Hand-over note after the steelworks visit

They carry full ladles from the furnace to the casting bay and lose heat on the way. They want a battery rail cart for the ladle, with a weighing platform and a lined lid on a slewing jib. Similar works have asked, so plan for ten carts a year.

Load: 60 t in all, for ladle, stand and a bed of sand or brick up to 150 mm deep. The stand's flat base is 1.9 m square, and the crane lands it within 100 mm of the middle. Standing there, the ladle reaches 5.7 m above the bare platform floor and is 2.8 m across its mouth. Slag drips fall within a 3.3 m square. The crane lifts the stand's foot only 1.5 m above the rail. With the lid open it needs the whole platform free. Opening may take 30 s.

Room: 6.8 m long, 4.2 m wide and 8.3 m above the rail. The open lid may reach 3 m past one side and 3.5 m past one end. The cart must weigh under 25 t empty, for their erection crane.

Track: QU80 rails at 2,600 mm centres, good for 350 kN a wheel, sloping up to 0.5%. Scrap lies on them, and fork trucks pass alongside. It is hot and dusty.

Duty: 90 m in five minutes, and 40 ladles a day on one charge, for 20 years. One motor fault must not strand a full ladle. One man drives from the floor, and the cart must stop for anyone in its way. The weight shown should be right within 300 kg.

Price: we can sell at about 150,000 euros, so keep the works cost under 110,000.

Remember that we are plate fabricators. Our lathe takes nothing over 300 mm long, and we have no borer for large weldments; that work is hired.

---

**What the cart has to hold**

Sixty tonnes is 590 kN. Adding up the pieces gives about 20.7 t for the empty cart, so I size the drives for 80.7 t.

The platform is 3,700 x 3,750 mm, which catches the drips with room to spare. Its rim stands 205 above the floor, to hold a 150 bed.

**Where the column can stand**

Beside the platform, even a 3.3 m one, a column on a 1.1 m foot makes the cart 4.4 m wide, which is too much. Behind it there is room on and under a rear deck for column, cabinet and battery together. I put the column 5,250 behind the front face and 750 to the near side. A reach of 3,480 brings the lid over the platform's middle.

The lid turns 110 degrees toward the far side. Its edge is then 1.8 m behind the platform. Further round, its weight would only move further behind the rear axle.

Lid and arm weigh about 2.3 t and, without its base plate, 0.9 t, so the column bends with 22.6 kN x 3.48 m + 8.9 kN x 2.13 m = 98 kN m. A counterweight 1.5 m behind the column would weigh 6.7 t and bring the cart to 27 t. Stays at 20 degrees need a mast 1.27 m above the arm, or 8.8 m over the rail. Both break a limit, so the arm is a plain cantilever of three 150 x 250 x 8 box beams, at about 65 MPa where they leave the base plate.

The column is 460 pipe. Below the slewing ring the bending direction turns with the lid. With a 36 wall the stress is 21 MPa, and each opening swings it by 2 x 21 x sin 55° = 34 MPa. A 25 wall would see 46, too much for twenty years, and a 14 wall 76. Above the ring the bending stays put, so 14 is enough there. Ten M30 bolts on a 465 radius hold the foot, the worst with 2 x 98 / (10 x 0.465) = 42 kN. The 40 thick seat is welded straight to walls and ribs under the deck, so the thin deck doesn't carry the column.

The ring is a bought four-point bearing with 120 teeth, driven by a stock pinion of 20. The drive gives 6 kN m at 5.7 degrees a second. Starting the jib in 4 s takes about 1 kN m and the track's slope 0.5; with friction I estimate under 3.

The lid has 100 of hot-face concrete under 50 of light insulation. It hangs on six turned hangers with 10 play all round, so the hot roof can grow without pushing the arm.

**Weighing the ladle and nothing else**

Load cells at the axles would also weigh the frame and the jib. I put four under the platform instead, on the girders' centre lines. If the platform rocks on two of them and the ladle lands 100 off both ways with a shock of 1.4, one takes (590 x 0.54 + 18) x 1.4 = 471 kN, or 48 t. Hence 50 t cells. Once they are shimmed to share the load, the worst one sees about 250 kN.

Nothing else may touch the platform in normal use. Four posts stop it sliding after 6 mm, four collars stop it tipping after 5, and feet stand 3 above stop pads in case a cell fails. If a third of the ladle's weight lands near the rim, the collars hold about 40 kN.

The floor is 15 plate on 150 x 300 box beams, which bear on cross webs. A beam carries about 155 kN over 1.82 m, or 84 MPa. A pair of webs sees about 70 MPa, or 140 if the inner one works alone.

**Four wheels on the customer's rail**

With the ladle 100 off both ways, the worst front wheel gets 258 kN from it and about 48 from the cart: 306 kN. Four wheels are therefore enough at rest and on the move, and bogies would add cost. Each 600 wheel runs between two spherical roller bearings, and each girder web stands in the plane of a bearing. The shaft sees 153 kN x 47 mm on 110 diameter, or 55 MPa. A girder has two 12 webs, 670 deep; the centred ladle bends them with 125 kN m near the middle, or 70 MPa without any help from flanges. I allow a tenth of the wheel load as flange thrust, which raises the shaft's stress to about 70 MPa, and frame the inner webs with flats to take it.

Rolling at 1% takes 7.9 kN, the slope 4.0 and a start at 0.1 m/s² another 8: 20 kN. Two 5.5 kW motors through 125:1 give 4,200 N m a wheel, or 28 kN together. One alone gives 14 kN against the 11.9 needed to keep rolling. They drive the rear wheels. A drive is 1.07 m long: ahead of the platform it would make the cart about 7.2 m long, and under it, it would sit in the ladle's heat. Spring brakes hold 2 x 30 x 125 / 0.3 = 25 kN at the rails, and a hand lever frees them for towing.

**What our shop can and can't make**

At ten a year most of the cart is S355 plate, laser-cut and welded, with no tooling to pay off. Wheels, bearing housings and caps recur two to eight times a cart and are sand-cast. A one-piece driven axle would be 459 long; our lathe forces a 298 shaft with a 290 stub pressed and keyed into it.

Welding moves the frame, so the four bosses of an axle are bored and spot-faced in line afterwards. The ring's seats on the column are also milled after welding. Both jobs go to a hired borer, and their set-ups on the finished weldments still have to be planned.

**Leads, grease and getting it together**

The slew motor hangs from the fixed part of the column, so nothing electric turns with the lid and there is no slip ring. Six cables drop from the cabinet through one rubber clamp in the deck. The inner wheel bearings are greased by pipe from the girders' outer webs.

The frame is welded, bored and painted. Wheels on their shafts are lifted in from below through slots under the bosses, and housings and bearings follow from the sides. Gearboxes go in from below, motors through two deck covers, which also serve for repairs. Then come cells, platform and its collars, battery on its drawer, cabinet, column, arm and lid.

**Against the note**

- Payload 60 t: met on paper. With the shock of 1.4 the stresses above, and those in the webs over the wheels' openings, stay below 250 MPa, where S355 yields at 355. Over an opening, 250 kN x 0.25 m on two strips of 12 x 253 gives 244; to be proved by a load test.
- Ladle: met. The lid is 5.88 m above the floor, which leaves about 150 mm after some 30 of droop; that gap loses heat. How much the lid still saves has to be worked out. The lining is 3.16 m across, over a 2.8 m mouth.
- Drips and bed: met, with 3.67 x 3.72 m inside a 205 rim.
- Foot lift: met, rim 1.325 m above the rail, under 1.5.
- Open lid: met. The platform is free, in about 23 s of the 30, with starting and stopping. It sweeps 2.5 m past the side and 3.0 m past the end, where 3 and 3.5 are allowed.
- Size: met, 6.10 x 3.75 x 7.52 m in a room of 6.8 x 4.2 x 8.3.
- Empty mass: met at 20.7 t against 25, to be weighed.
- Track: met at rest and on the move, at 2,600 centres and 306 of the 350 kN a wheel. A hard landing may bring 430 kN for a moment. That stays open until the customer clears it for his rail; if he doesn't, the cart needs more wheels. Rubber sweepers run 5 mm above the rail.
- Fork trucks: met at the brackets behind the skirts, for a knock I take as 20 kN: 6 MPa in a bracket of 12 x 295. Midway between them, where they stand up to 1.6 m apart, the skirt may dent, so each long gap still needs another bracket.
- One man on the floor: met, by radio or pendant.
- Heat and dust: to be tested. The load cells are rated for 250 °C.
- Speed: met, 21.9 m/min, or 90 m in 4.2 minutes of the five.
- One charge: 40 round trips take about 15 kWh at the wheels, and 23 from the 33 kWh battery with losses and controls. Met on paper.
- Motor fault: met on paper at rated torque, but with only 2.1 kN left to start with and to drag the dead motor. The one driven wheel must also grip with about a tenth of its load; to be tested.
- Twenty years: met on paper for the fixed pipe only. The lives of the other welds, shafts, bearings, ring and battery have yet to be worked out. Each ladle needs the lid open twice, to set it down and to lift it off, which makes 584,000 openings. With a 25 wall in the fixed pipe I estimate a little over 400,000 for the column's blunt gusset toes, which would be used up in the fourteenth year. The 36 wall brings the stress from 28 down to 21 MPa, and 400,000 x (28/21)³ gives about 950,000 openings, for 0.21 t more.
- Weight within 300 kg, and stopping for people by a radar at each end: to be tested. The radars act through the controller, not the safety relay; unless that can be shown reliable enough for people, safety-rated radars wired to that relay must replace them.
- Cost: not costed. Plate, bought parts, castings, hired boring and our hours must be priced against the 110,000 before release. Cut plate, four wheels, two drives and the stock pinion help to keep the cost down.

The weak spot is balance. Empty and with the lid open, I estimate a righting moment of 3.1 times the tipping moment about the rear axle, but only 1.75 with the platform lifted off; the cart must not be driven like that. It only creeps with the lid open, and the controller locks the travel drives if the load cells then feel less than half the platform's weight. For this it takes their signal before taring, so the tare key can't defeat the lock.

design.py (build123d, millimetres) builds the pieces and their assembly, and ends with product, the parts list, where each made piece names the folder of its shop programs. Its other words: bodies: what moves as one, the first standing still; joins: how the copies of a body hold; joints: a tree, each at 0 in the pose drawn; couples: gears, screws, belts and cables; rolls: how it runs on the floor; cables: drawn only; order: each copy with the way it comes from, and how far; show: about six seconds of the product at work; along: threaded on before the wire is fixed; carries: the load of its use; yearly: how many are made in a year; spec: the ratings, loads, sizes and flows of such a product; drives: what moves each axis; tools: tool points with their payload; unit: two parts of one bought reducer or screw. Part 1 of 5:

FILE: design.py
"""Battery rail cart for a 60 t ladle, with a weighing platform and a lined lid on a slewing jib."""

import functools
import math

from build123d import *


# ---- Frame: x from the front face, y from the track's middle, z from the shop floor, on which the wheel flanges stand; the rail head is at 25
LENGTH, WIDTH = 5900, 3750
HALF = WIDTH / 2
SIDES = (-1, 1)
THIN, PLATE, STOUT, HEAVY, THICK = 10, 12, 15, 30, 40
CLEARANCE, FRAME_TOP, DECK_TOP = 95, 775, 1370
WEB_TOP, WALL_TOP = FRAME_TOP - THIN, DECK_TOP - PLATE
SKIRT_Z, SKIRT_Y = 470, 1850
SKIRT_IN = SKIRT_Y - PLATE
BEVEL_Z, FRONT_FOOT_Y, REAR_FOOT_Y = 445, 1700, 1495
BULKHEAD_X = 3780
BAY_X0, BAY_X1 = BULKHEAD_X + PLATE, LENGTH - STOUT
RAIL_Y, GIRDER_W = 1300, 256  # each web stands in the plane of a wheel bearing
GIRDER_IN, GIRDER_OUT = RAIL_Y - GIRDER_W / 2, RAIL_Y + GIRDER_W / 2
GIRDER_GAP = GIRDER_W - 2 * PLATE
WHEEL_X, WHEEL_D, FLANGE_H = (1020, 4920), 600, 25
AXLE_Z = WHEEL_D / 2 + FLANGE_H
WELL = 400  # half the length of a wheel's well in the girder
WELL_RIB_W, WELL_FRAME, WELL_NOTCH = 130, 215, 30  # a frame of flats round each inner boss takes the flange's thrust
SOLE_Z, SHORT_SOLE = 110, BAY_X1 - WHEEL_X[1] - WELL  # the girders' bottom flanges
FRONT_DIAPHRAGM_X = (WHEEL_X[0] - WELL - PLATE / 2, WHEEL_X[0] + WELL + PLATE / 2, 1930, 2430, 2930)
REAR_DIAPHRAGM_X = (WHEEL_X[1] - WELL - PLATE / 2, WHEEL_X[1] + WELL + PLATE / 2)
CROSS_X, CROSS_Z, CROSS_FLANGE_W = FRONT_DIAPHRAGM_X[::2], 275, 200
CONDUIT_D, CONDUIT_WALL, CONDUIT_Z, CONDUIT_X = 50, 3, 475, (CROSS_X[0] - 40, CROSS_X[2] + 40)
TOP_WINDOWS, TOP_WINDOW = ((1350, 600), (2350, 600)), (640, 800)
RIB_X, OUTRIGGER_X = 480, (1420, 4310)
KNEE_Y, KNEE_Z, RIB_W = 1760, 325, 130
SNIPE, FIT_UP = 20, 0.1  # corners cut back to pass the welds; play of a welded insert
EDGE_BREAK = 0.5  # ground on the plates whose edges a hand meets
ROOT_GAP, SHOULDER = 1.5, 15  # a boss or seat lies on its plate by a milled shoulder, and its spigot has this gap all round
JACK_PAD = 160  # for toe jacks, behind the end plates
STOP_PAD_D, STOP_H, STOP_SHIM = 150, 40, 7  # the shim is peeled to leave 3 under the platform
STOP_SCREW = (10, 55, 22.4)  # ISO 10642
STOP_PADS = [(x, s * y) for x, y in ((80, 1425), (3560, 1775)) for s in SIDES]
STOP_BAR, STOP_BAR_X = (330, STOP_H), 15
TOW_EYE, TOW_HOLE, TOW_Z = (130, 160, 60), 50, 640  # length, root and nose radius; on the rear plate
RELEASE, RELEASE_AT, RELEASE_SLEEVE = (80, 240, 8), (-500, 580), (40, 40)  # the travel brakes' hand release, on the rear plate
RELEASE_BOLTS = [(0, s * 100) for s in SIDES]
COVER, COVER_AT, COVER_PLAY = (610, 780, 40), (4120, 750), 2  # flush in the deck over each travel drive: length, width and corner
COVER_WAY, LEDGE_LAP, FLOOR_WAY_L = (580, 700, 40), 20, 790  # the openings under it, in ledge and floor
COVER_SCREW, COVER_PLUG = (10, 25, STOP_SCREW[2]), (12, 12)  # ISO 10642; ISO 4026, in the holes for two eye bolts
COVER_SCREWS, COVER_EYES = [(k * 240, s * 370) for k in (-1, 0, 1) for s in SIDES], [(0, s * 250) for s in SIDES]

# ---- Sweepers and radars, at both ends
ANGLE, ANGLE_WALL, ANGLE_L, ANGLE_Z, ANGLE_Y = 70, 6, 465, 70, 175
ANGLE_GAUGE, ANGLE_PITCH = 40, 160
ANGLE_MID = ANGLE_Z + ANGLE_L / 2
ANGLE_BOLTS = [(s * RAIL_Y + t * (ANGLE_Y - ANGLE_GAUGE), ANGLE_MID + k * ANGLE_PITCH) for k in (1, 0, -1) for s in SIDES for t in SIDES]
SWEEP_Z, SWEEP_T, SWEEP_BOLTS = 105, 8, [(-70, 0), (70, 0)]
SWEEP_BACK, SWEEP_RUBBER, SWEEP_STRIP = (310, 95), (240, 140), (220, 60)
SWEEP_BACK_UP, SWEEP_RUBBER_DOWN = 12.5, 5
SWEEP_HANGERS = [(t * (ANGLE_Y - ANGLE_GAUGE), ANGLE_MID - ANGLE_PITCH - SWEEP_Z) for t in SIDES]
RADAR_Y, RADAR_Z = (490, 0), 405
RADAR_FACE, RADAR_BODY, RADAR_DEPTH, RADAR_RECESS = (340, 285, 6), (250, 200), 110, 30
RADAR_BOLTS = [(s * 148, t * 120) for s in SIDES for t in SIDES]

# ---- Wheel sets: z along the axle from the tread's middle, toward the middle of the track
TREAD_W, FLANGE_SLOPE, FLANGE_ROOT = 100, 12, 4  # for a QU80 crane rail
HUB_D, HUB_HALF, RIM_IN_D, DISC_Z, WHEEL_DRAFT, WHEEL_FILLET = 220, 75, 500, (0, 46), 5, 15
WHEEL_BORE, WHEEL_EDGE, WHEEL_HOLE_D, WHEEL_HOLE_R, WHEEL_HOLES = 130, 3, 25, 180, 4
WHEEL_KEY, WHEEL_KEY_SUNK, WHEEL_KEYWAY = (32, 18, 125), 11, 72.4  # DIN 6885
SHAFT_HALF, SHAFT_BORE, COLLAR_D = 149, 70, 140
WHEEL_GRIP, BEARING_GRIP, STUB_GRIP, SEAT_PLAY, SLIP = 0.08, 0.06, 0.08, 0.04, 0.06
SWELL = 0.05  # by which the pressed stub widens the bearing seat over it
BEARING = (110, 180, 56)  # 23122 C3 spherical roller bearing: seats r6 and G7
BEARING_Z = (GIRDER_W - PLATE - BEARING[2]) / 2
BEARING_END, FLOAT = BEARING_Z + BEARING[2], 2  # the outer bearing floats each way; two rings fill this room at the inner one
AXLE_PLATE, AXLE_SCREW_R, AXLE_TAP, AXLE_DRILL = (128, 82, 12), 48, 16, 24
DRAW_THREAD = (20, 40)  # in the ends of shafts and stubs, for the spindle of the hollow ram that draws bearings and couplings on
OIL_GROOVE, OIL_Z, OIL_DUCT = (4, 1), SHAFT_HALF - 20, 3  # oil pumped in by an axle screw's hole floats a bearing off its seat
LOCATING_RING = (BEARING[1] - 0.2, 170, FLOAT)
HUB_SEAL, STUB_SEAL, SEAL_LIP_D = (COLLAR_D, 170, 12), (80, 100, 10), 150  # DIN 3760
BOSS_D, BOSS_BORE, BOSS_Z, SLOT_W = 400, 205, (GIRDER_W - PLATE - HEAVY) / 2, 140
BOSS_SPIGOT = (BOSS_D - 2 * SHOULDER, GIRDER_W / 2 - BOSS_Z)
SPOT_FACE, SPIGOT_PLAY = (272, 3), 0.2  # the four bosses of an axle are bored and spot-faced in line, in the welded frame
HOUSING_D, HOUSING_Z0, HOUSING_Z1, HOUSING_FLANGE = 268, 77, BOSS_Z + HEAVY - SPOT_FACE[1], 44
HOUSING_STEP = BEARING_Z - FLOAT
CAP_Z, CAP_T, CAP_FLOAT, CAP_ROOM = HOUSING_Z1 + HOUSING_FLANGE, 14, 0.2, (164, 22)
CAP_SPIGOT = CAP_Z - BEARING_END - FLOAT - CAP_FLOAT
GREASE_PORT, ELBOW, GREASE_WAY = (0, 66), (14, 12, 22), (-350, 170)  # the inner bearings are piped out to the girder's outer web
STUB_Z, STUB_L, STUB_HOLE = 20, 290, 84
STUB_KEY, STUB_KEY_SUNK, STUB_KEYWAY, STUB_KEY_Z = (20, 12, 100), 7.5, 39.9, (60, 235)  # DIN 6885
LEAD, FIXTURE_D = 1, 6.6

# ---- Travel drives
COUPLING_Z, COUPLING_D, COUPLING_FLANGE, COUPLING_L = STUB_Z + STUB_L + 3, 230, 18, 110
COUPLING_SEAT, COUPLING_GRIP = 70.02, 0.08  # both shaft ends are m6; the hubs are shrunk on, and carry the torque by their grip
FIT_SHANK, FIT_PLAY = (13, 32.5), 0.02  # DIN 609 M12, k6 in reamed H7 holes: the bolts centre the flanges and carry the torque in shear
GEARBOX_Z, GEARBOX_W, GEARBOX_H, GEARBOX_FOOT, GEARBOX_NOSE = 610, 300, 265, 30, 400
GEARBOX_Y = RAIL_Y - GEARBOX_Z
GEARBOX_BOLTS = [(x, s * 185) for x in (-210, 130) for s in SIDES]
GEAR_R, TRAVEL_RATIO = 150, 125
SHIM = (60, 5)  # peeled to bring the gearbox in line with the wheel shaft
DRIVE_BEAM, DRIVE_BEAM_X = (100, 140, 8, 12), (WHEEL_X[1] - 210, WHEEL_X[1] + 130)
DRIVE_SEAT, DRIVE_SEAT_X = (480, 460, 30), -40
MOTOR_FLANGE, MOTOR_PILOT, MOTOR_D, MOTOR_L, MOTOR_SHAFT = (300, 16), 230, 220, 380, (38, 80)  # IEC 132 B5
MOTOR_BOX_Z, MOTOR_BOX_OUT, BRAKE_D, BRAKE_L = 230, 200, 200, 100
BRAKE_LEVER, BRAKE_LEVER_Z, BRAKE_TURN = (24, 10), 20, 20  # the brakes are turned so that their wires pass over the motors' leads
PULL_R, TERMINAL_L, ADJUSTER = 280, 35, (25, 35)  # the wire's place on the lever; the adjuster's stud and socket
CABLE_STOP, CABLE_STOP_X, CABLE_STOP_TOP, SHEATH_BEND = 50, DRIVE_BEAM_X[0] - DRIVE_BEAM[0] / 2, WEB_TOP - 40, 200
PULL_Y, PULL_Z = GEARBOX_Y - PULL_R * math.cos(math.radians(BRAKE_TURN)), AXLE_Z + PULL_R * math.sin(math.radians(BRAKE_TURN))

# ---- Weighing platform
TRAY_L, TRAY_Z, FLOOR_Z, RIM_TOP, TRAY_INSET = 3700, 825, 1130, 1350, 5
TRAY_MID, FLOOR_TOP = TRAY_L / 2, FLOOR_Z + STOUT
TRAY_DEEP, RIM_H = FLOOR_Z - TRAY_Z, RIM_TOP - FLOOR_TOP
TRAY_IN_X, TRAY_IN_Y = TRAY_MID - TRAY_INSET - PLATE, HALF - TRAY_INSET - PLATE
TRAY_WEB_X = (1250, 910)  # from the platform's middle
POCKET = TRAY_WEB_X[0] - TRAY_WEB_X[1] - STOUT
WINDOW, WINDOW_R, WINDOW_Z, HOOK_HOLE, HOOK_Y = (280, 150), 40, 975, 70, 1775
TRAY_BEAM, TRAY_BEAM_Y, TRAY_RIB_Y = (150, 300, 6, 12), (-1000, -500, 0, 500, 1000), (-1000, 0, 1000)
TRAY_BEAM_L, TRAY_RIB_L = 2 * TRAY_WEB_X[1] - STOUT, TRAY_IN_X - TRAY_WEB_X[0] - STOUT / 2
TRAY_SOLE_L, TRAY_SOLE_Z = 1960, TRAY_Z + 15
RIM_GUSSET_X, RIM_GUSSET_Y, RIM_GUSSET_W, RIM_GUSSET_HEEL = (1000, 2330), 625, 160, 30
TRAY_FOOT = 220  # lands on a stop pad
TRAY_FEET = [(x, s * y) for x, y in ((TRAY_MID - TRAY_IN_X + TRAY_FOOT / 2, STOP_PADS[1][1]), (TRAY_MID + TRAY_IN_X - TRAY_FOOT / 2, TRAY_IN_Y - TRAY_FOOT / 2)) for s in SIDES]
FOOT_RIB_Y = (STOP_PADS[1][1], TRAY_IN_Y - TRAY_FOOT + 2 * PLATE)
CELL_X = [TRAY_MID + s * sum(TRAY_WEB_X) / 2 for s in SIDES]
CELL_PAD, CELL_H, CELL_BASE, CELL_LEAD_Z, CELL_GLAND_Y = 300, 180, (240, 20), 90, 1010
CELL_SHIM = 5  # each is changed for a thicker or thinner one until the four cells share the load
CELL_Z = FRAME_TOP + HEAVY + CELL_SHIM
CELL_BOLTS = [(s * 95, t * 95) for s in SIDES for t in SIDES]
POST_D, POST_H, POST_LEAD, POST_PLAY = 100, 280, 10, 6
KEEPER, KEEPER_HOLE = (270, 180, 20), (180, 0)
KEEPER_X = [TRAY_MID + s * TRAY_WEB_X[0] + STOUT / 2 for s in SIDES]
POST_X, POST_Y = [x + KEEPER_HOLE[0] for x in KEEPER_X], TRAY_IN_Y - KEEPER[1] / 2
HOLD_LUG, HOLD_REACH, HOLD_D, HOLD_PLAY, HOLD_LIFT = (240, *KEEPER[1:]), 120, 60, 7, 5  # the platform's hold-downs
HOLD_X = [TRAY_MID + s * TRAY_WEB_X[0] - HOLD_REACH for s in SIDES]
HOLD_TOP, HOLD_TAP, HOLD_COLLAR = TRAY_SOLE_Z + HOLD_LUG[2] + HOLD_LIFT, 42, (120, 20)
STAY_X = [x + s * (POST_D - PLATE) / 2 for x in POST_X for s in SIDES] + [HOLD_X[1], STOP_PADS[-1][0]]

# ---- Column
COLUMN_X, COLUMN_Y = 5250, -750
PIPE_D = 460
LOWER_WALL, UPPER_WALL, FLANGE_BORE = 36, 14, 360  # the fixed pipe's bending turns with the lid, the upper one's stays
SEAT_D, FOOT_D, FOOT_BOLT_R, FOOT_BOLTS = 1110, 1090, 465, 10
SEAT_SPIGOT, FOOT_Z = (SEAT_D - 2 * SHOULDER, PLATE), WALL_TOP + THICK  # the seat reaches through the deck to its walls and ribs
SEAT_BOX, SEAT_RIB_X = GIRDER_IN + PLATE / 2 + COLUMN_Y, 390  # the walls and ribs run close inside the bolts
WALL_HOLE, WALL_HOLE_Z = 260, 1025
FACING, CENTRING_PLAY = 5, 0.2  # the ring's seats are milled after welding, and what is left standing centres the ring
FACED, LOWER_SEAT_D, UPPER_SEAT_D = THICK - FACING, 1010, 1230
RING_Z, RING_H, RING_STEP = 3420, 150, 25
RING_TOP = RING_Z + RING_H
RING_BORE, RACE_D, BALL_D = 770, 990, 40
LOWER_SPIGOT, UPPER_SPIGOT = RING_BORE - CENTRING_PLAY, RACE_D + 2 - CENTRING_PLAY
MODULE, RING_TEETH, PINION_TEETH, BACKLASH, PRESSURE_ANGLE = 10, 120, 20, 0.4, 20
LOWER_FLANGE_D, LOWER_BOLT_R, LOWER_BOLTS, LOWER_GUSSETS = 930, 425, 24, 8
UPPER_FLANGE_D, UPPER_BOLT_R, UPPER_BOLTS, UPPER_GUSSETS = 1180, 550, 20, 10
HEAD_D, HEAD_BOLT_R, HEAD_BOLTS, HEAD_GUSSETS = 1080, 470, 16, 8
ARM_Z = 7295
HEAD_Z = ARM_Z - 2 * HEAVY
LOWER_PIPE_Z, UPPER_PIPE_Z = FOOT_Z + HEAVY, RING_TOP + FACED
LOWER_PIPE_L, UPPER_PIPE_L = RING_Z - FACED - LOWER_PIPE_Z, HEAD_Z - UPPER_PIPE_Z
FOOT_GUSSET, LOWER_GUSSET, UPPER_GUSSET, HEAD_GUSSET = (300, 455), (220, 465), (340, 480), (295, 480)
GUSSET_TOE, GUSSET_HEEL = 40, 95
DOWEL, DOWEL_PLAY, DOWEL_R, RING_DOWEL_DEEP = (20, 50), 0.5, 355, 25
RING_AZ = 30
SLEW_AZ, SLEW_R = 45, MODULE * (RING_TEETH + PINION_TEETH) / 2  # the drive stands behind the column
SLEW_LOBE, SLEW_PILOT, SLEW_FLANGE, SLEW_RATIO = 380, 200, (340, 20), 253
SLEW_ECCENTRIC, SLEW_STEPS, SLEW_SPOT = 1, 18, (346, 3)  # turning the drive on its eccentric spigot, hole by hole, sets the backlash
SLEW_Z = RING_Z - FACED + SLEW_SPOT[1]
SLEW_CASE_L, SLEW_MOTOR_L, SLEW_BRAKE_L, SLEW_BOX = 360, 230, 80, (120, 150)
ENCODER, CRANK_END = (110, 60), (16, 13, 20)  # the motor's tail
PINION_Z, PINION_W, PINION_BORE, PINION_KEY, PINION_KEYWAY = RING_Z + 27, 100, 60, (18, 11, 90), 34.4  # DIN 6885
PINION_PLAY, RETAINER = 0.03, (80, 15)  # H7/g6: the pinion slides on, its key drives it, and the retainer clamps it to the shoulder
SLEW_RANGE, OVERRUN = 110, 3  # open, the lid is clear of the platform and the jib's weight lies over the far girder
LUG, LUG_R, LUG_MITRE, LUG_TAP, BUFFER = (80, 130), 300, 18, 24, (80, 80)  # end stops inside the ring
LUG_HALF, LUG_AZ = (LUG_R * math.sin(math.radians(LUG_MITRE)) - BUFFER[1] / 2) / math.cos(math.radians(LUG_MITRE)), 2 * LUG_MITRE + OVERRUN
SWITCH_AZ, SWITCH_R, SWITCH_BODY, SWITCH_HEAD, SWITCH_GAP = 218, 625, (80, 95, 410), (50, 170), 5
SWITCH_Z = RING_TOP - FACING - SWITCH_GAP
SWITCH_BOLTS, SWITCH_TAP, SWITCH_TAB, FLAG_R, FLAG_W = (-28, 28), 20, 90, (700, 655), 60
GREASE_AZ, GREASE_Z, GREASE_RISE, GREASE_ARM, GREASE_OUTLET = 275, 2890, 15, (28, 345), 25
PIPE_GLANDS = ((255, 2615), (SLEW_AZ, 2525))
PIPE_VENT, PIPE_VENT_D = (205, 2400), 12

# ---- Arm and lid: x along the arm from the column's axis
ARM_AZ, REACH = 167.5, 3480
ARM_TAIL, ARM_TIP, ARM_W = -580, 4840, 1150
ARM_BEAM = (150, 250, 8, 16)
ARM_BEAM_Y = (ARM_W - ARM_BEAM[0]) / 2
ARM_BASE_X, ARM_RIB_X = 680, (-400, 640, 1500, 2580, 3480, 4380)
LID_D, LID_H, LID_Z, LID_SEGMENTS = 3220, 265, 7025, 3
LID_ROOF_Z = LID_Z + LID_H - 2 * THIN
LINING, BACKING = 100, 50  # the hot face, and the light insulation between it and the roof
LID_TAB, LID_TAB_X = (160, 140, 20), (-900, 0, 900)
LID_BOLT_Y = ARM_W / 2 + 80
HANGER, HANGER_PLAY, HANGER_LIFT = (50, 110, 12), 10, 3  # sleeve, head and its height: the lid hangs on six, free to grow
HANGER_L, LOCK_WASHER = HANGER_LIFT + LID_TAB[2], (39, 25.4, 3.4)  # the washer is a wedge-lock pair for M24
LID_PAD_TOP = LID_ROOF_Z + THIN + HEAVY
LID_PAD = (160, 100)
LID_RIB, LID_RIB_R, LID_RIB_AZ = (730, 90), 850, (55, 90, 125, 235, 270, 305)
EYE, EYE_HOLE, EYE_AZ = (75, 320), 36, (70, 250)
ANCHOR, ANCHOR_FOOT, ANCHOR_T = (100, 115, 20), 60, 5
ANCHOR_RINGS = ((140, 4), (370, 10), (600, 16), (830, 22), (1060, 28), (1280, 32), (1490, 38))  # about 240 apart
LINING_GAP = 20  # at the rim, filled with fibre, for the lining to grow into

# ---- Hatch, battery, stand and cabinet
HATCH_X, HATCH_Y, HATCH_D, HATCH_BORE, HATCH_RING_T, HATCH_T = 4980, 850, 1050, 930, 25, 6
BATTERY, BATTERY_EYE, BATTERY_PLUG, BATTERY_PLUG_AT = (720, 600, 420), (50, 30, 220), (70, 110, 60), (-150, 250)
DRAWER_BASE, DRAWER_RAIL, DRAWER_WALL, DRAWER_Z = (800, 680, 10), (25, 60), (13, 55), (15, 20)
BATTERY_X, BATTERY_Y = 5400, 850
BAY_DOOR_AT, BAY_OPENING, BAY_DOOR = (BATTERY_Y, FRAME_TOP + 255), (960, 520), (1040, 600, 3)  # the battery's drawer pulls out at the rear
BAY_BOLTS, BAY_STUDS = [(s * 500, k * 220) for s in SIDES for k in (-1, 0)], [(s * 500, 220) for s in SIDES]  # the door hangs on the studs
BAY_STUD_L, DOOR_STUD_L = 40, 25
HANDLE, BAY_HANDLES, DOOR_HANDLES = (160, 40, 14), [(s * 350, 0) for s in SIDES], [(s * 560, 0) for s in SIDES]
BAY_VENT, BAY_VENTS = (140, 8), [(180 * k, s * z) for k in range(-2, 3) for s in SIDES for z in (180, 210)]
DRAWER_BOLTS, BATTERY_BOLTS = [(x, s * 150) for x in (-200, 350) for s in SIDES], [(s * 230, 50) for s in SIDES]
STUD = 20
STAND_X, STAND_Y, STAND, STAND_TOP, TUBE = 4980, 830, (1100, 1640), 1580, (70, 70, 4, 6)
STAND_FOOT, STAND_FOOT_BOLT, BEARER_Y = (150, 80, 8), 80, 500
CLEAT = (110, 50, 25)  # foot, top and height; the cabinet is set against two
STAND_LEG_L = STAND_TOP - TUBE[1] - DECK_TOP - STAND_FOOT[2]
STAND_LEGS = [(s * (STAND[0] - TUBE[0]) / 2, t * (STAND[1] - TUBE[0]) / 2) for s in SIDES for t in SIDES]
STAND_BOLTS = [(STAND_X + x - math.copysign(STAND_FOOT_BOLT, x), STAND_Y + y) for x, y in STAND_LEGS]
BOX_X, BOX_Y, BOX_L, BOX_H, BOX_D, SHEET, BEND_R = 4590, 755, 1330, 760, 710, 2, 2.5
BOX_BOLT_X = (150, 600)
DOOR_FRAME, DOOR_FRAME_T, GASKET_T, DOOR_STOP = 40, 6, 3, (20, 2)  # washers in the gasket stop its squeeze at 33 %
DOOR_STUDS = [(s * 320, 358) for s in SIDES]  # the door hangs on them
DOOR_BOLTS = [at for at in [(k * 320, s * 358) for k in (-2, -1, 0, 1, 2) for s in SIDES] + [(s * 640, 0) for s in SIDES] if at not in DOOR_STUDS]
DOOR_HOLES = DOOR_BOLTS + DOOR_STUDS
VENT, VENT_BODY, VENT_LOUVRE, FAN_AT = (265, 28, 3), (223, 100), (205, 8, 20, 11), (405, 540)
INLET_AT, INSULATION = (330, -150), (1240, 670, 15)  # in the door; on the wall that faces the ladle
VENT_SCREWS, SHEET_PILOT = [(s * 122, t * 122) for s in SIDES for t in SIDES], 3.3
GLAND_X, GLAND_Z = [210 + 70 * k for k in range(6)], 85
TRANSIT_Y, TRANSIT, TRANSIT_WAY, TRANSIT_PLATE_T = -90, (520, 80, 12), 36, 5
TRANSIT_X = BOX_X + sum(GLAND_X) / len(GLAND_X)
TRANSIT_BOLTS = [(s * 235, 0) for s in SIDES]
CABLE_D = dict(battery=18, motor=24, control=20, slew=13, signal=8, wire=5, link=12, pull=3)
TRUNKS = ("battery", "motor", "motor", "battery", "control", "slew")
ALARM, ALARM_Y, ALARM_BOLT = (70, 760, 120), 1170, 392
ALARM_SLOT = 3  # of play along the bar, in its far ear
STOP_BUTTON_AT, ISOLATOR_AT, SOCKET_AT, PENDANT_WAY, ANTENNA_AT = (600, 110), (450, 110), (300, 110), (500, 680), (350, 680)  # on the far end
DISPLAY, DISPLAY_BODY, DISPLAY_AT = (300, 160, 4), (260, 120, 50), (270, 300)  # on the far end
DISPLAY_SCREWS = [(s * 140, t * 70) for s in SIDES for t in SIDES]
HANDSET, HOLSTER, HOLSTER_AT = (75, 300, 60), (85, 130, 78, 3), ((500, 230), (635, 230))  # for pendant and transmitter, on the far end
HOLSTER_SCREWS = [(s * 53, 115) for s in SIDES]
PANEL, PANEL_GAP = (1200, 620, 6), 20
PANEL_BOLTS = [(s * 580, t * 290) for s in SIDES for t in SIDES]
DEVICES = {  # place on the panel, then width, height and depth
    "Travel inverter": ([(-400, 130), (-80, 130)], (230, 275, 90)),
    "Slew inverter": ([(190, 170)], (130, 180, 70)),
    "Converter": ([(430, 210)], (200, 100, 55)),
    "Receiver": ([(430, 60)], (170, 100, 70)),
    "Controller": ([(430, -160)], (200, 110, 80)),
    "Safety relay": ([(170, 0)], (90, 110, 115)),
    "Contactor": ([(-200, -160), (-30, -260), (-280, -260)], (110, 90, 120)),  # two in series for the drives, one for the charging socket
    "Precharge relay": ([(-420, -62)], (70, 50, 55)),
    "Precharge resistor": ([(-460, -250)], (80, 30, 25)),
    "Fuse": ([(-420, -160)], (140, 50, 55)),
    "Branch fuses": ([(-200, -62)], (150, 60, 55)),
}
EAR, EAR_T = 24, 5
BOARD, BOARD_AT, BOARD_POST = (170, 100, 1.6), (120, -160), 16
BOARD_HOLES = [(k * 80, t * 45) for k in (-1, 0, 1) for t in SIDES]
PLUGS = dict(supply=(-62, -40), aux=(64, -40), inputs=(36, -40), contactor=(-54, 40), brakes=(-18, 40), slew_brake=(18, 40), alarm=(54, 40))
JUNCTION, JUNCTION_AT = (400, 240, 110), (330, CONDUIT_Z)  # behind the bulkhead
WAY_D, FLOOR_WAYS, BATTERY_WAY = 50, [(BOX_X + x, TRANSIT_Y) for x in GLAND_X[1:3]] + [(4300, -250)], (4420, 260)

# ---- Standard parts: across flats, head height, nut height, pitch, clearance hole
METRIC = {3: (5.5, 2, 2.4, 0.5, 3.2), 4: (7, 2.8, 3.2, 0.7, 4.5), 6: (10, 4, 5.2, 1, 6.6), 8: (13, 5.3, 6.8, 1.25, 9), 10: (16, 6.4, 8.4, 1.5, 11), 12: (18, 7.5, 10.8, 1.75, 13.5),
          16: (24, 10, 14.8, 2, 17.5), 20: (30, 12.5, 18, 2.5, 22), 24: (36, 15, 21.5, 3, 26), 30: (46, 18.7, 25.6, 3.5, 33)}
BASE = (Align.CENTER, Align.CENTER, Align.MIN)
CORNER = (Align.MIN, Align.MIN)
STANDING = (Align.CENTER, Align.MIN)


def polar(r, angle):
    return r * math.cos(math.radians(angle)), r * math.sin(math.radians(angle))


def bolt_circle(r, count, start=0.0):
    return [polar(r, start + 360 * k / count) for k in range(count)]


def shifted(points, x, y):
    return [(x + u, y + v) for u, v in points]


def clear(d):
    return METRIC[d][4]


def ears(size):
    """Fixing holes of a wall-mounted unit: one in each ear, two if it is tall."""
    return [(s * (size[0] + EAR) / 2, v) for s in SIDES for v in ((-size[1] / 2 + 20, size[1] / 2 - 20) if size[1] > 150 else (0,))]


HOUSING_BOLTS = [polar(119, -35 + 50 * k) for k in range(6)]  # none over the slot, which clocks the housing
BOSS_FIXTURE, WHEEL_FIXTURE = [polar(170, 60 * k - 30) for k in range(5)], [polar(WHEEL_HOLE_R, 90 * k + 15 * s) for k in range(4) for s in SIDES]
JACK_HOLES, AXLE_SCREWS = [polar(119, az) for az in (-10, 190)], bolt_circle(AXLE_SCREW_R, 6, 30)
COUPLING_BOLTS = bolt_circle(99, 6)
MOTOR_BOLTS = bolt_circle(132.5, 4, 45)
FOOT_HOLES = bolt_circle(FOOT_BOLT_R, FOOT_BOLTS, 180 / FOOT_BOLTS)
LOWER_HOLES = bolt_circle(LOWER_BOLT_R, LOWER_BOLTS, 180 / LOWER_BOLTS)
UPPER_HOLES = bolt_circle(UPPER_BOLT_R, UPPER_BOLTS)
HEAD_HOLES = bolt_circle(HEAD_BOLT_R, HEAD_BOLTS, 180 / HEAD_BOLTS)
FOOT_DOWELS, HEAD_DOWELS = bolt_circle(DOWEL_R, 2, 180 / FOOT_BOLTS), bolt_circle(DOWEL_R, 2, 180 / HEAD_GUSSETS)
LOWER_DOWELS, UPPER_DOWELS = [polar(LOWER_BOLT_R, 360 / LOWER_BOLTS)], [polar(UPPER_BOLT_R, 180 / UPPER_BOLTS)]  # they only clock the rings
SLEW_OFFSET = polar(SLEW_ECCENTRIC, SLEW_AZ + 90)  # in the middle of its adjustment
PILOT_AT, = shifted([SLEW_OFFSET], *polar(SLEW_R, SLEW_AZ))
SLEW_BOLT_R = 145
SLEW_BOLTS = shifted(bolt_circle(SLEW_BOLT_R, 6), *SLEW_OFFSET)
SLEW_HOLES = shifted(SLEW_BOLTS, *polar(SLEW_R, SLEW_AZ))
LOWER_FIXTURE, UPPER_FIXTURE = bolt_circle(350, LOWER_GUSSETS, 180 / LOWER_GUSSETS) + [polar(550, SLEW_AZ + s * 16) for s in SIDES], bolt_circle(197, 8)
SEAT_FIXTURE = bolt_circle(DOWEL_R, 6)
HATCH_BOLTS = bolt_circle((HATCH_D + HATCH_BORE) / 4, 8, 22.5)
RADAR_HOLES = [shifted(RADAR_BOLTS, y, RADAR_Z) for y in RADAR_Y]
JUNCTION_HOLES = shifted(ears(JUNCTION), *JUNCTION_AT)
CELL_GLANDS = [(x + 70, CELL_GLAND_Y) for x in CELL_X]
DEVICE_HOLES = [p for places, size in DEVICES.values() for at in places for p in shifted(ears(size), *at)]
BOX_BOLTS = [(STAND_Y - BOX_Y + s * BEARER_Y, x) for s in SIDES for x in BOX_BOLT_X]
ALARM_WAY = (ALARM_Y - BOX_Y, 55)
HANDLE_SCREWS = [(0, s * HANDLE[0] / 2) for s in SIDES]
BAY_HANDLE_HOLES, DOOR_HANDLE_HOLES = ([p for at in places for p in shifted(HANDLE_SCREWS, *at)] for places in (BAY_HANDLES, DOOR_HANDLES))
HOLSTER_HOLES = [p for at in HOLSTER_AT for p in shifted(HOLSTER_SCREWS, *at)]
GREASE_HOLES = [(x + GREASE_WAY[0], AXLE_Z + GREASE_WAY[1]) for x in WHEEL_X]


def holes(points, d):
    with Locations(*points):
        Circle(d / 2, mode=Mode.SUBTRACT)


def window(at, size, r):
    with Locations(at):
        RectangleRounded(size[0], size[1], r, mode=Mode.SUBTRACT)


def symmetric(half):
    """An outline from its right half, given from the bottom up."""
    Polygon(*half, *[(-u, v) for u, v in half[::-1]], align=None)


def section(points):
    """Half a section through a round piece, as (radius, z)."""
    with BuildSketch(Plane.XZ) as sketch:
        Polygon(*points, align=None)
    return sketch.sketch


def stepped(*steps, bore=0):
    """Half the section of a stepped round piece, from (diameter, z0, z1) in order."""
    edge = [p for d, z0, z1 in steps for p in ((d / 2, z0), (d / 2, z1))]
    return section([(bore / 2, edge[0][1]), *edge, (bore / 2, edge[-1][1])])


def flat_bar(length, width, t):
    with BuildPart() as bar:
        with BuildSketch():
            Rectangle(length, width)
        extrude(amount=t)
    return bar.part


def broken(blank, *seams):
    """A plate with the edges of its outline and windows broken on both faces; the sides given are welded, and stay square."""
    with BuildPart() as plate:
        add(blank)
        faces, free = plate.faces().filter_by(Axis.Z).sort_by(Axis.Z), []
        for face in (faces[0], faces[-1]):
            outline = face.outer_wire().edges()
            welded = [outline.sort_by(side)[-1] for side in seams]
            free += [edge for edge in outline if edge not in welded]
            free += [edge for wire in face.inner_wires() if len(wire.edges()) > 1 for edge in wire.edges()]
        chamfer(free, EDGE_BREAK)
    return plate.part


def hollow_section(size):
    w, h, wall, r = size
    with BuildSketch() as sketch:
        RectangleRounded(w, h, r)
        RectangleRounded(w - 2 * wall, h - 2 * wall, r - wall, mode=Mode.SUBTRACT)
    return sketch.sketch


def box_tube(size, length):
    with BuildPart() as tube:
        extrude(hollow_section(size), amount=length)
    return tube.part


def round_tube(d, wall, length):
    with BuildPart() as tube:
        Cylinder(d / 2, length, align=BASE)
        Cylinder(d / 2 - wall, length, align=BASE, mode=Mode.SUBTRACT)
    return tube.part


def washer(d, bore, t):
    return round_tube(d, (d - bore) / 2, t)


def tap_drill(d):
    return round(d - METRIC[d][3] + 0.049, 1) if d < 14 else d - METRIC[d][3]


def blind_thread(d, depth, drilled=None):
    """The room of a tapped hole, drilled three pitches deeper or as far as given, with the drill's point."""
    r, floor = tap_drill(d) / 2, drilled or depth + 3 * METRIC[d][3]
    with BuildPart() as hole:
        revolve(section([(0, 0), (0, -floor - 0.6 * r), (r, -floor), (r, -depth), (d / 2, -depth), (d / 2, 0)]), Axis.Z)
    return hole.part


# ======== Frame
def end_plate(foot_y, top, end):
    with BuildPart() as plate:
        with BuildSketch():
            symmetric([(foot_y, CLEARANCE), (HALF, BEVEL_Z), (HALF, top)])
            window((RADAR_Y[end], RADAR_Z), (RADAR_BODY[0] + 4, RADAR_BODY[1] + 4), 12)
            holes(RADAR_HOLES[end], 10)
            holes(ANGLE_BOLTS, 10)
        extrude(amount=STOUT)
    return plate.part


def make_front_plate():
    return broken(end_plate(FRONT_FOOT_Y, FRAME_TOP, 0))


def make_rear_plate():
    with BuildPart() as plate:
        add(end_plate(REAR_FOOT_Y, WALL_TOP, 1))
        with BuildSketch():
            with Locations(BAY_DOOR_AT):
                RectangleRounded(*BAY_OPENING, 30)
            with Locations(*shifted(BAY_BOLTS + BAY_STUDS, *BAY_DOOR_AT), *shifted(RELEASE_BOLTS, *RELEASE_AT)):
                Circle(5)
            with Locations(RELEASE_AT):
                Circle(RELEASE_SLEEVE[0] / 2 + 1)
        extrude(amount=STOUT, mode=Mode.SUBTRACT)
    return broken(plate.part)


def make_tow_eye():
    length, root, r = TOW_EYE
    with BuildPart() as eye:
        with BuildSketch():
            Polygon((0, -root / 2), (length - r, -r), (length - r, r), (0, root / 2), align=None)
            with Locations((length - r, 0)):
                Circle(r)
            holes([(length - r, 0)], TOW_HOLE)
        extrude(amount=HEAVY)
    return eye.part


def make_battery_door():
    """Its slots let the battery's heat out, and no finger in."""
    with BuildPart() as door:
        with BuildSketch():
            RectangleRounded(*BAY_DOOR[:2], 20)
            holes(BAY_BOLTS + BAY_STUDS, clear(10))
            holes(BAY_HANDLE_HOLES, clear(6))
            with Locations(*BAY_VENTS):
                SlotOverall(*BAY_VENT, mode=Mode.SUBTRACT)
        extrude(amount=BAY_DOOR[2])
    return broken(door.part)


def make_bulkhead():
    with BuildPart() as plate:
        with BuildSketch():
            symmetric([(GIRDER_OUT, CLEARANCE), (GIRDER_OUT, SKIRT_Z + SNIPE), (SKIRT_IN, SKIRT_Z + SNIPE), (SKIRT_IN, WALL_TOP)])
            holes([(0, CONDUIT_Z)], WAY_D)
            holes(JUNCTION_HOLES, 6)
        extrude(amount=PLATE)
    return plate.part


def girder_web(x0, x1, axle):
    """The boss is welded into the round opening; the shaft comes up through the slot."""
    with BuildPart() as web:
        with BuildSketch():
            with Locations((x0, CLEARANCE)):
                Rectangle(x1 - x0, WEB_TOP - CLEARANCE, align=CORNER)
            holes([(WHEEL_X[axle], AXLE_Z)], BOSS_SPIGOT[0] + 2 * ROOT_GAP)
            holes([GREASE_HOLES[axle]], 16)
            with Locations((WHEEL_X[axle], 0)):
                Rectangle(SLOT_W, AXLE_Z, align=STANDING, mode=Mode.SUBTRACT)
        extrude(amount=PLATE)
    return web.part


def make_front_web():
    return girder_web(STOUT, BULKHEAD_X, 0)


def make_rear_web():
    return girder_web(BAY_X0, BAY_X1, 1)


def make_boss():
    with BuildPart() as boss:
        with BuildSketch():
            Circle(BOSS_D / 2)
            holes([(0, 0)], BOSS_BORE)
            Rectangle(SLOT_W, BOSS_D, align=(Align.CENTER, Align.MAX), mode=Mode.SUBTRACT)
            holes(HOUSING_BOLTS, 16)
            holes(BOSS_FIXTURE, FIXTURE_D)
        extrude(amount=HEAVY)
        revolve(stepped((2 * BOSS_D, 0, BOSS_SPIGOT[1]), bore=BOSS_SPIGOT[0]), Axis.Z, mode=Mode.SUBTRACT)
        with Locations((0, 0, HEAVY)):
            Hole(SPOT_FACE[0] / 2, SPOT_FACE[1])
        with Locations((0, 0, HEAVY - SPOT_FACE[1] - LEAD)):
            Cone(BOSS_BORE / 2, BOSS_BORE / 2 + LEAD, LEAD, align=BASE, mode=Mode.SUBTRACT)
    return boss.part


def make_well_flange():
    return flat_bar(2 * WELL, WELL_RIB_W, STOUT)


def make_well_rib():
    return flat_bar(WELL_RIB_W, 2 * WELL_FRAME, STOUT)


def make_well_tie():
    """Bridges the slot under a front wheel's inner boss; the shaft's end passes through its notch."""
    with BuildPart() as tie:
        with BuildSketch():
            Rectangle(2 * WELL, WELL_RIB_W)
            window((0, -WELL_RIB_W / 2), (SLOT_W, 2 * WELL_NOTCH), 20)
        extrude(amount=STOUT)
    return tie.part


def make_diaphragm():
    w, h = GIRDER_GAP / 2, WEB_TOP - SOLE_Z - STOUT
    with BuildPart() as plate:
        with BuildSketch():
            symmetric([(w - SNIPE, 0), (w, SNIPE), (w, h - SNIPE), (w - SNIPE, h)])
        extrude(amount=PLATE)
    return plate.part


def make_long_sole():
    return flat_bar(BULKHEAD_X - WHEEL_X[0] - WELL, GIRDER_GAP, STOUT)


def make_short_sole():
    return flat_bar(SHORT_SOLE, GIRDER_GAP, STOUT)


def make_cross_web():
    with BuildPart() as web:
        with BuildSketch():
            symmetric([(GIRDER_IN, CROSS_Z), (GIRDER_IN, WEB_TOP - SNIPE), (GIRDER_IN - SNIPE, WEB_TOP)])
            holes([(0, CONDUIT_Z)], CONDUIT_D + FIT_UP)
            holes([(s * y, (CROSS_Z + WEB_TOP) / 2) for s in SIDES for y in (400, 800)], WALL_HOLE)
        extrude(amount=PLATE)
    return web.part


def make_cross_flange():
    return flat_bar(CROSS_FLANGE_W, 2 * GIRDER_IN, PLATE)


def make_conduit():
    return round_tube(CONDUIT_D, CONDUIT_WALL, CONDUIT_X[1] - CONDUIT_X[0])


def make_conduit_bush():
    bore = CONDUIT_D - 2 * CONDUIT_WALL
    with BuildPart() as bush:
        revolve(stepped((bore, -15, 0), (CONDUIT_D, 0, 4), bore=bore - 5), Axis.Z)
    return bush.part


def bracket(lower_edge):
    """A plate from the girder's outer web to the skirt; its lower edge runs outward."""
    with BuildPart() as plate:
        with BuildSketch():
            Polygon(*lower_edge, (SKIRT_IN, SKIRT_Z), (SKIRT_IN, WEB_TOP), (GIRDER_OUT + SNIPE, WEB_TOP), (GIRDER_OUT, WEB_TOP - SNIPE), align=None)
        extrude(amount=PLATE)
    return plate.part


def leg(top):
    return [(GIRDER_OUT, CLEARANCE), (GIRDER_OUT + RIB_W / 2, CLEARANCE), (GIRDER_OUT + RIB_W, CLEARANCE + RIB_W / 2), (GIRDER_OUT + RIB_W, top)]


def make_front_rib():
    return bracket(leg(SKIRT_Z))


def make_front_outrigger():
    return bracket([(GIRDER_OUT, KNEE_Z), (KNEE_Y, KNEE_Z)])


def make_rear_outrigger():
    return bracket([*leg(KNEE_Z), (KNEE_Y, KNEE_Z)])


def make_stay():
    return bracket([(GIRDER_OUT, SKIRT_Z)])


def make_top_plate():
    """Half the frame's top."""
    with BuildPart() as plate:
        with BuildSketch():
            with Locations((STOUT, 0)):
                Rectangle(BULKHEAD_X - STOUT, HALF, align=CORNER)
            for at in TOP_WINDOWS:
                window(at, TOP_WINDOW, 80)
            holes(CELL_GLANDS, 20)
            holes(STOP_PADS[1::2], STOP_SCREW[0])
        extrude(amount=THIN)
    return broken(plate.part, Axis.X, -Axis.X, -Axis.Y)


def floor_way(s):
    """Opens the drive's bay from the brake to the gearbox."""
    length, width, r = COVER_WAY
    window((COVER_AT[0] + (FLOOR_WAY_L - length) / 2, s * COVER_AT[1]), (FLOOR_WAY_L, width), r)


def make_near_floor():
    with BuildPart() as plate:
        with BuildSketch():
            with Locations((BAY_X0, -SKIRT_IN)):
                Rectangle(BAY_X1 - BAY_X0, SKIRT_IN, align=CORNER)
            floor_way(-1)
            holes(FLOOR_WAYS, WAY_D)
        extrude(amount=THIN)
    return plate.part


def make_far_floor():
    with BuildPart() as plate:
        with BuildSketch():
            with Locations((BAY_X0, 0)):
                Rectangle(BAY_X1 - BAY_X0, SKIRT_IN, align=CORNER)
            floor_way(1)
            holes(shifted(DRAWER_BOLTS, BATTERY_X, BATTERY_Y), clear(10))
            holes([BATTERY_WAY], WAY_D)
        extrude(amount=THIN)
    return plate.part


def make_skirt():
    return broken(flat_bar(BULKHEAD_X - STOUT, WEB_TOP - SKIRT_Z, PLATE), Axis.X, -Axis.X, Axis.Y)


def make_side_plate():
    return broken(flat_bar(BAY_X1 - BULKHEAD_X, WALL_TOP - SKIRT_Z, PLATE), Axis.X, Axis.Y)


def make_seat_wall():
    with BuildPart() as wall:
        with BuildSketch():
            with Locations((BAY_X0, FRAME_TOP)):
                Rectangle(BAY_X1 - BAY_X0, WALL_TOP - FRAME_TOP, align=CORNER)
            holes([(x, WALL_HOLE_Z) for x in (COLUMN_X, FLOOR_WAYS[-1][0])], WALL_HOLE)
        extrude(amount=STOUT)
    return wall.part


def make_seat_rib():
    w = SEAT_BOX - STOUT / 2
    with BuildPart() as rib:
        with BuildSketch():
            symmetric([(w - SNIPE, FRAME_TOP), (w, FRAME_TOP + SNIPE), (w, WALL_TOP - SNIPE), (w - SNIPE, WALL_TOP)])
            holes([(0, WALL_HOLE_Z)], WALL_HOLE)
        extrude(amount=STOUT)
    return rib.part


def cover_opening(s):
    length, width, r = COVER
    window((COVER_AT[0], s * COVER_AT[1]), (length + 2 * COVER_PLAY, width + 2 * COVER_PLAY), r + COVER_PLAY)


def make_near_deck():
    with BuildPart() as deck:
        with BuildSketch():
            with Locations((BULKHEAD_X, -HALF)):
                Rectangle(LENGTH - BULKHEAD_X, HALF, align=CORNER)
            holes([(COLUMN_X, COLUMN_Y)], SEAT_SPIGOT[0] + 2 * ROOT_GAP)
            cover_opening(-1)
            holes([(BOX_X + x, TRANSIT_Y) for x in GLAND_X], TRANSIT_WAY)
            holes(shifted(TRANSIT_BOLTS, TRANSIT_X, TRANSIT_Y), 10)
        extrude(amount=PLATE)
    return broken(deck.part, Axis.Y)


def make_far_deck():
    with BuildPart() as deck:
        with BuildSketch():
            with Locations((BULKHEAD_X, 0)):
                Rectangle(LENGTH - BULKHEAD_X, HALF, align=CORNER)
            holes([(HATCH_X, HATCH_Y)], HATCH_BORE)
            cover_opening(1)
            holes(STAND_BOLTS, 12)
        extrude(amount=PLATE)
    return broken(deck.part, -Axis.Y)


def make_cover_ledge():
    with BuildPart() as ledge:
        with BuildSketch():
            RectangleRounded(COVER[0] + 2 * LEDGE_LAP, COVER[1] + 2 * LEDGE_LAP, COVER[2] + LEDGE_LAP)
            window((0, 0), COVER_WAY[:2], COVER_WAY[2])
            holes(COVER_SCREWS, COVER_SCREW[0])
        extrude(amount=PLATE)
    return ledge.part


def make_drive_cover():
    """Gives access to brake, motor terminals, gearbox, coupling and junction box; the motor lifts out through it."""
    d, _, head = COVER_SCREW
    with BuildPart() as cover:
        with BuildSketch():
            RectangleRounded(*COVER)
            holes(COVER_EYES, COVER_PLUG[0])
        extrude(amount=PLATE)
        with Locations(*[(x, y, PLATE) for x, y in COVER_SCREWS]):
            CounterSinkHole(clear(d) / 2, head / 2, counter_sink_angle=90)
    return broken(cover.part)


def make_jack_pad():
    return flat_bar(JACK_PAD, JACK_PAD, HEAVY)

def make_column_seat():
    """Its walls and ribs are welded straight to its underside, and the seams can be seen through its bore."""
    with BuildPart() as seat:
        with BuildSketch():
            Circle(SEAT_D / 2)
            holes([(0, 0)], 2 * DOWEL_R - 100)
            holes(FOOT_HOLES, 30)
            holes(FOOT_DOWELS, DOWEL[0])
            holes(SEAT_FIXTURE, FIXTURE_D)
        extrude(amount=THICK)
        revolve(stepped((2 * SEAT_D, 0, SEAT_SPIGOT[1]), bore=SEAT_SPIGOT[0]), Axis.Z, mode=Mode.SUBTRACT)
    return seat.part


def make_hatch_ring():
    with BuildPart() as ring:
        with BuildSketch():
            Circle(HATCH_D / 2)
            holes([(0, 0)], HATCH_BORE)
            holes(HATCH_BOLTS, 10)
        extrude(amount=HATCH_RING_T)
    return ring.part


def make_hatch_cover():
    with BuildPart() as cover:
        with BuildSketch():
            Circle(HATCH_D / 2)
            holes(HATCH_BOLTS, clear(10))
        extrude(amount=HATCH_T)
    return cover.part


def make_drive_beam():
    return box_tube(DRIVE_BEAM, 2 * GIRDER_IN)


def make_drive_seat():
    with BuildPart() as seat:
        with BuildSketch():
            with Locations((DRIVE_SEAT_X, 0)):
                RectangleRounded(*DRIVE_SEAT[:2], 20)
            holes(GEARBOX_BOLTS, 20)
        extrude(amount=DRIVE_SEAT[2])
    return seat.part


def make_cell_pad():
    with BuildPart() as pad:
        with BuildSketch():
            RectangleRounded(CELL_PAD, CELL_PAD, 20)
            holes(CELL_BOLTS, 16)
        extrude(amount=HEAVY)
    return pad.part


def make_post():
    """Holds the platform against sliding, and lets it sink on its cells."""
    with BuildPart() as post:
        Cylinder(POST_D / 2, POST_H, align=BASE)
        chamfer(post.edges().sort_by(Axis.Z)[-1], POST_LEAD)
    return post.part


def make_hold_down_post():
    thread = blind_thread(24, HOLD_TAP)
    with BuildPart() as post:
        Cylinder(HOLD_D / 2, HOLD_TOP - FRAME_TOP, align=BASE)
        chamfer(post.edges().sort_by(Axis.Z)[-1], POST_LEAD / 2)
        with Locations((0, 0, HOLD_TOP - FRAME_TOP)):
            add(thread, mode=Mode.SUBTRACT)
    return post.part


def make_hold_down_collar():
    """Stands clear of the platform until that tips."""
    return washer(HOLD_COLLAR[0], clear(24), HOLD_COLLAR[1])


def make_stop_pad():
    """Catches the platform if a load cell fails or is taken out."""
    d, _, head = STOP_SCREW
    with BuildPart() as pad:
        Cylinder(STOP_PAD_D / 2, STOP_H, align=BASE)
        with Locations((0, 0, STOP_H)):
            CounterSinkHole(clear(d) / 2, head / 2, counter_sink_angle=90)
    return pad.part


def make_cell_shim():
    with BuildPart() as shim:
        with BuildSketch():
            RectangleRounded(CELL_BASE[0], CELL_BASE[0], 20)
            holes(CELL_BOLTS, clear(16))
        extrude(amount=CELL_SHIM)
    return shim.part


def make_stop_bar():
    return flat_bar(*STOP_BAR, 20)


# ======== Sweepers
def angle_section():
    with BuildSketch() as sketch:
        Rectangle(ANGLE, ANGLE_WALL, align=CORNER)
        Rectangle(ANGLE_WALL, ANGLE, align=CORNER)
    return sketch.sketch


def make_sweeper_angle():
    with BuildPart() as angle:
        extrude(angle_section(), amount=ANGLE_L / 2, both=True)
        with Locations(*[(ANGLE_GAUGE, 0, k * ANGLE_PITCH) for k in (-1, 0, 1)]):
            Cylinder(clear(10) / 2, 2 * ANGLE_WALL, rotation=(90, 0, 0), mode=Mode.SUBTRACT)
    return angle.part


def make_sweeper_back():
    with BuildPart() as back:
        with BuildSketch():
            with Locations((0, SWEEP_BACK_UP)):
                RectangleRounded(*SWEEP_BACK, 5)
            holes(SWEEP_HANGERS, clear(10))
            holes(SWEEP_BOLTS, 8)
        extrude(amount=SWEEP_T)
    return back.part


def make_sweeper_rubber():
    with BuildPart() as rubber:
        with BuildSketch():
            with Locations((0, -SWEEP_RUBBER_DOWN)):
                Rectangle(*SWEEP_RUBBER)
            holes(SWEEP_BOLTS, clear(8))
        extrude(amount=SWEEP_T)
    return rubber.part


def make_sweeper_strip():
    with BuildPart() as strip:
        with BuildSketch():
            RectangleRounded(*SWEEP_STRIP, 5)
            holes(SWEEP_BOLTS, clear(8))
        extrude(amount=SWEEP_T)
    return strip.part


# ======== Wheel sets
def wheel_tread():
    """The running outline as (radius, z), from the outer face to the flange's back."""
    r, tip, root = WHEEL_D / 2, WHEEL_D / 2 + FLANGE_H, TREAD_W / 2
    slope = math.tan(math.radians(FLANGE_SLOPE))
    return [(r - WHEEL_EDGE, -root), (r, WHEEL_EDGE - root), (r, root), (tip - WHEEL_EDGE, root + (FLANGE_H - WHEEL_EDGE) * slope),
            (tip, root + (FLANGE_H - WHEEL_EDGE) * slope + WHEEL_EDGE), (tip, HUB_HALF - WHEEL_EDGE), (tip - WHEEL_EDGE, HUB_HALF)]


def wheel_dishes():
    """The two hollows between hub and rim, as cast."""
    lean = 2 * HUB_HALF * math.tan(math.radians(WHEEL_DRAFT))
    with BuildSketch(Plane.XZ) as sketch:
        for z, way in zip(DISC_Z, SIDES):
            mouth = z + way * 2 * HUB_HALF
            Polygon((HUB_D / 2, z), (RIM_IN_D / 2, z), (RIM_IN_D / 2 + lean, mouth), (HUB_D / 2 - lean, mouth), align=None)
        fillet([v for v in sketch.vertices() if abs(v.Y) < HUB_HALF], WHEEL_FILLET)
    return sketch.sketch


def wheel_section():
    bore, face = WHEEL_BORE / 2, -TREAD_W / 2
    with BuildSketch(Plane.XZ) as half:
        Polygon(*wheel_tread(), (bore + LEAD, HUB_HALF), (bore, HUB_HALF - LEAD), (bore, LEAD - HUB_HALF), (bore + LEAD, -HUB_HALF),
                (WHEEL_HOLE_R, -HUB_HALF), (WHEEL_HOLE_R, face), align=None)
        fillet(half.vertices().sort_by_distance((WHEEL_D / 2, TREAD_W / 2, 0))[0], FLANGE_ROOT)
    return half.sketch


def make_wheel():
    with BuildPart() as wheel:
        revolve(wheel_section(), Axis.Z)
        revolve(wheel_dishes(), Axis.Z, mode=Mode.SUBTRACT)
        with PolarLocations(WHEEL_HOLE_R, WHEEL_HOLES, 45):
            Hole(WHEEL_HOLE_D / 2)
        with Locations(*WHEEL_FIXTURE):
            Hole(FIXTURE_D / 2)
        Box(WHEEL_KEYWAY, WHEEL_KEY[0], 2 * HUB_HALF, align=(Align.MIN, Align.CENTER, Align.CENTER), mode=Mode.SUBTRACT)
    return wheel.part


def key_seat(key, floor, z):
    """The outline of a round-ended key on a shaft along z, standing toward +x."""
    with BuildSketch(Plane.YZ.offset(floor)) as sketch:
        with Locations((0, z)):
            SlotOverall(key[2], key[0], rotation=90)
    return sketch.sketch


def shaft_outline(swell=0):
    """(radius, z) from the outer end to the inner."""
    seat, hub, collar = (BEARING[0] + BEARING_GRIP) / 2, (WHEEL_BORE + WHEEL_GRIP) / 2, COLLAR_D / 2
    inner = seat - swell / 2
    return [(seat - LEAD, -SHAFT_HALF), (seat, LEAD - SHAFT_HALF), (seat, 1 - HUB_HALF), (hub - LEAD, 1 - HUB_HALF), (hub, 1 + LEAD - HUB_HALF), (hub, HUB_HALF),
            (collar, HUB_HALF), (collar, BEARING_Z - LEAD), (collar - LEAD, BEARING_Z), (inner, BEARING_Z), (inner, SHAFT_HALF - LEAD), (inner - LEAD, SHAFT_HALF)]


def keyed_shaft(outline):
    """Each bearing seat has an oil groove, which a duct joins to the first screw's hole."""
    thread, ends = blind_thread(6, AXLE_TAP, AXLE_DRILL), (Pos(), Rot(0, 180, 0))
    (wide, deep), first = OIL_GROOVE, Vector(AXLE_SCREWS[0])
    with BuildPart() as shaft:
        revolve(section(outline), Axis.Z)
        extrude(key_seat(WHEEL_KEY, WHEEL_BORE / 2 - WHEEL_KEY_SUNK, 0), amount=WHEEL_KEY[1], mode=Mode.SUBTRACT)
        with Locations(*[end * Pos(x, y, SHAFT_HALF) for end in ends for x, y in AXLE_SCREWS]):
            add(thread, mode=Mode.SUBTRACT)
        for s in SIDES:
            revolve(stepped((WHEEL_BORE, s * OIL_Z - wide / 2, s * OIL_Z + wide / 2), bore=BEARING[0] - 2 * deep), Axis.Z, mode=Mode.SUBTRACT)
        with Locations(*[end * Location(Plane(first + Vector(0, 0, OIL_Z), z_dir=first)) for end in ends]):
            Cylinder(OIL_DUCT / 2, BEARING[0] / 2 - AXLE_SCREW_R, align=BASE, mode=Mode.SUBTRACT)
    return shaft.part


def make_wheel_shaft():
    blank, thread = keyed_shaft([*shaft_outline(), (0, SHAFT_HALF), (0, -SHAFT_HALF)]), blind_thread(*DRAW_THREAD)
    with BuildPart() as shaft:
        add(blank)
        with Locations(Pos(0, 0, SHAFT_HALF), Pos(0, 0, -SHAFT_HALF) * Rot(180, 0, 0)):
            add(thread, mode=Mode.SUBTRACT)
    return shaft.part


def make_drive_shaft():
    """Its inner seat is ground small by what the stub adds to it. Bored and keyed for that stub, so that no turned piece is over 300 long"""
    bore = SHAFT_BORE / 2
    blank = keyed_shaft([*shaft_outline(SWELL), (bore + LEAD, SHAFT_HALF), (bore, SHAFT_HALF - LEAD), (bore, LEAD - SHAFT_HALF), (bore + LEAD, -SHAFT_HALF)])
    with BuildPart() as shaft:
        add(blank)
        Box(STUB_KEYWAY, STUB_KEY[0], 2 * SHAFT_HALF, align=(Align.MIN, Align.CENTER, Align.CENTER), mode=Mode.SUBTRACT)
    return shaft.part


def make_axle_plate():
    """Clamps a bearing's inner ring; the shaft ends 1 short of it."""
    with BuildPart() as plate:
        with BuildSketch():
            Circle(AXLE_PLATE[0] / 2)
            holes([(0, 0)], AXLE_PLATE[1])
        extrude(amount=AXLE_PLATE[2])
        with Locations(*AXLE_SCREWS):
            Hole(clear(6) / 2)
    return plate.part


def make_spacer():
    with BuildPart() as spacer:
        Cylinder(COLLAR_D / 2, BEARING_Z - HUB_HALF, align=BASE)
        Hole((BEARING[0] + BEARING_GRIP + SLIP) / 2)
        chamfer(spacer.edges().group_by(Axis.Z)[-1], LEAD)
    return spacer.part


def stub_outline():
    """(radius, z) from the wheel's end. Shaft and coupling both stop on the collar, on which the seal runs."""
    plug, collar, seat = (SHAFT_BORE + STUB_GRIP) / 2, STUB_SEAL[0] / 2, COUPLING_SEAT / 2
    z0, z1 = SHAFT_HALF - STUB_Z, COUPLING_Z - COUPLING_L - STUB_Z
    return [(plug - LEAD, 0), (plug, LEAD), (plug, z0), (collar, z0), (collar, z1 - LEAD), (collar - LEAD, z1), (seat, z1), (seat, STUB_L - LEAD), (seat - LEAD, STUB_L)]


def make_stub():
    """Its threads take the draw spindle for both bearings of its shaft: for the outer one, through the shaft's bore."""
    thread = blind_thread(*DRAW_THREAD)
    with BuildPart() as stub:
        revolve(section([(0, 0), *stub_outline(), (0, STUB_L)]), Axis.Z)
        with Locations(Pos(0, 0, STUB_L), Rot(180, 0, 0)):
            add(thread, mode=Mode.SUBTRACT)
        for z in STUB_KEY_Z:
            extrude(key_seat(STUB_KEY, SHAFT_BORE / 2 - STUB_KEY_SUNK, z), amount=STUB_KEY[1], mode=Mode.SUBTRACT)
    return stub.part


def housing_bore():
    """(radius, z) from the flange's face: the bearing's seat, the seal's seat, and the lip on which the seal stops."""
    seat, seal, lip, step = (BEARING[1] + SEAT_PLAY) / 2, HUB_SEAL[1] / 2, SEAL_LIP_D / 2, HOUSING_STEP - HOUSING_Z1
    return [(seat + LEAD, HOUSING_FLANGE), (seat, HOUSING_FLANGE - LEAD), (seat, step), (seal + LEAD, step), (seal, step - LEAD), (seal, step - HUB_SEAL[2]),
            (lip, step - HUB_SEAL[2]), (lip, HOUSING_Z0 - HOUSING_Z1)]


def make_housing():
    """z = 0 is the face that bears on the boss. Two M12 screws jack it out, while oil floats the bearing off its seat."""
    inner, spigot = HOUSING_Z0 - HOUSING_Z1, (BOSS_BORE - SPIGOT_PLAY) / 2
    with BuildPart() as housing:
        revolve(section([(spigot - LEAD, inner), (spigot, inner + LEAD), (spigot, 0), (HOUSING_D / 2, 0), (HOUSING_D / 2, HOUSING_FLANGE), *housing_bore()]), Axis.Z)
        with Locations(*HOUSING_BOLTS):
            Cylinder(clear(16) / 2, HOUSING_FLANGE, align=BASE, mode=Mode.SUBTRACT)
        with Locations(*JACK_HOLES):
            Cylinder(6, HOUSING_FLANGE, align=BASE, mode=Mode.SUBTRACT)
    return housing.part
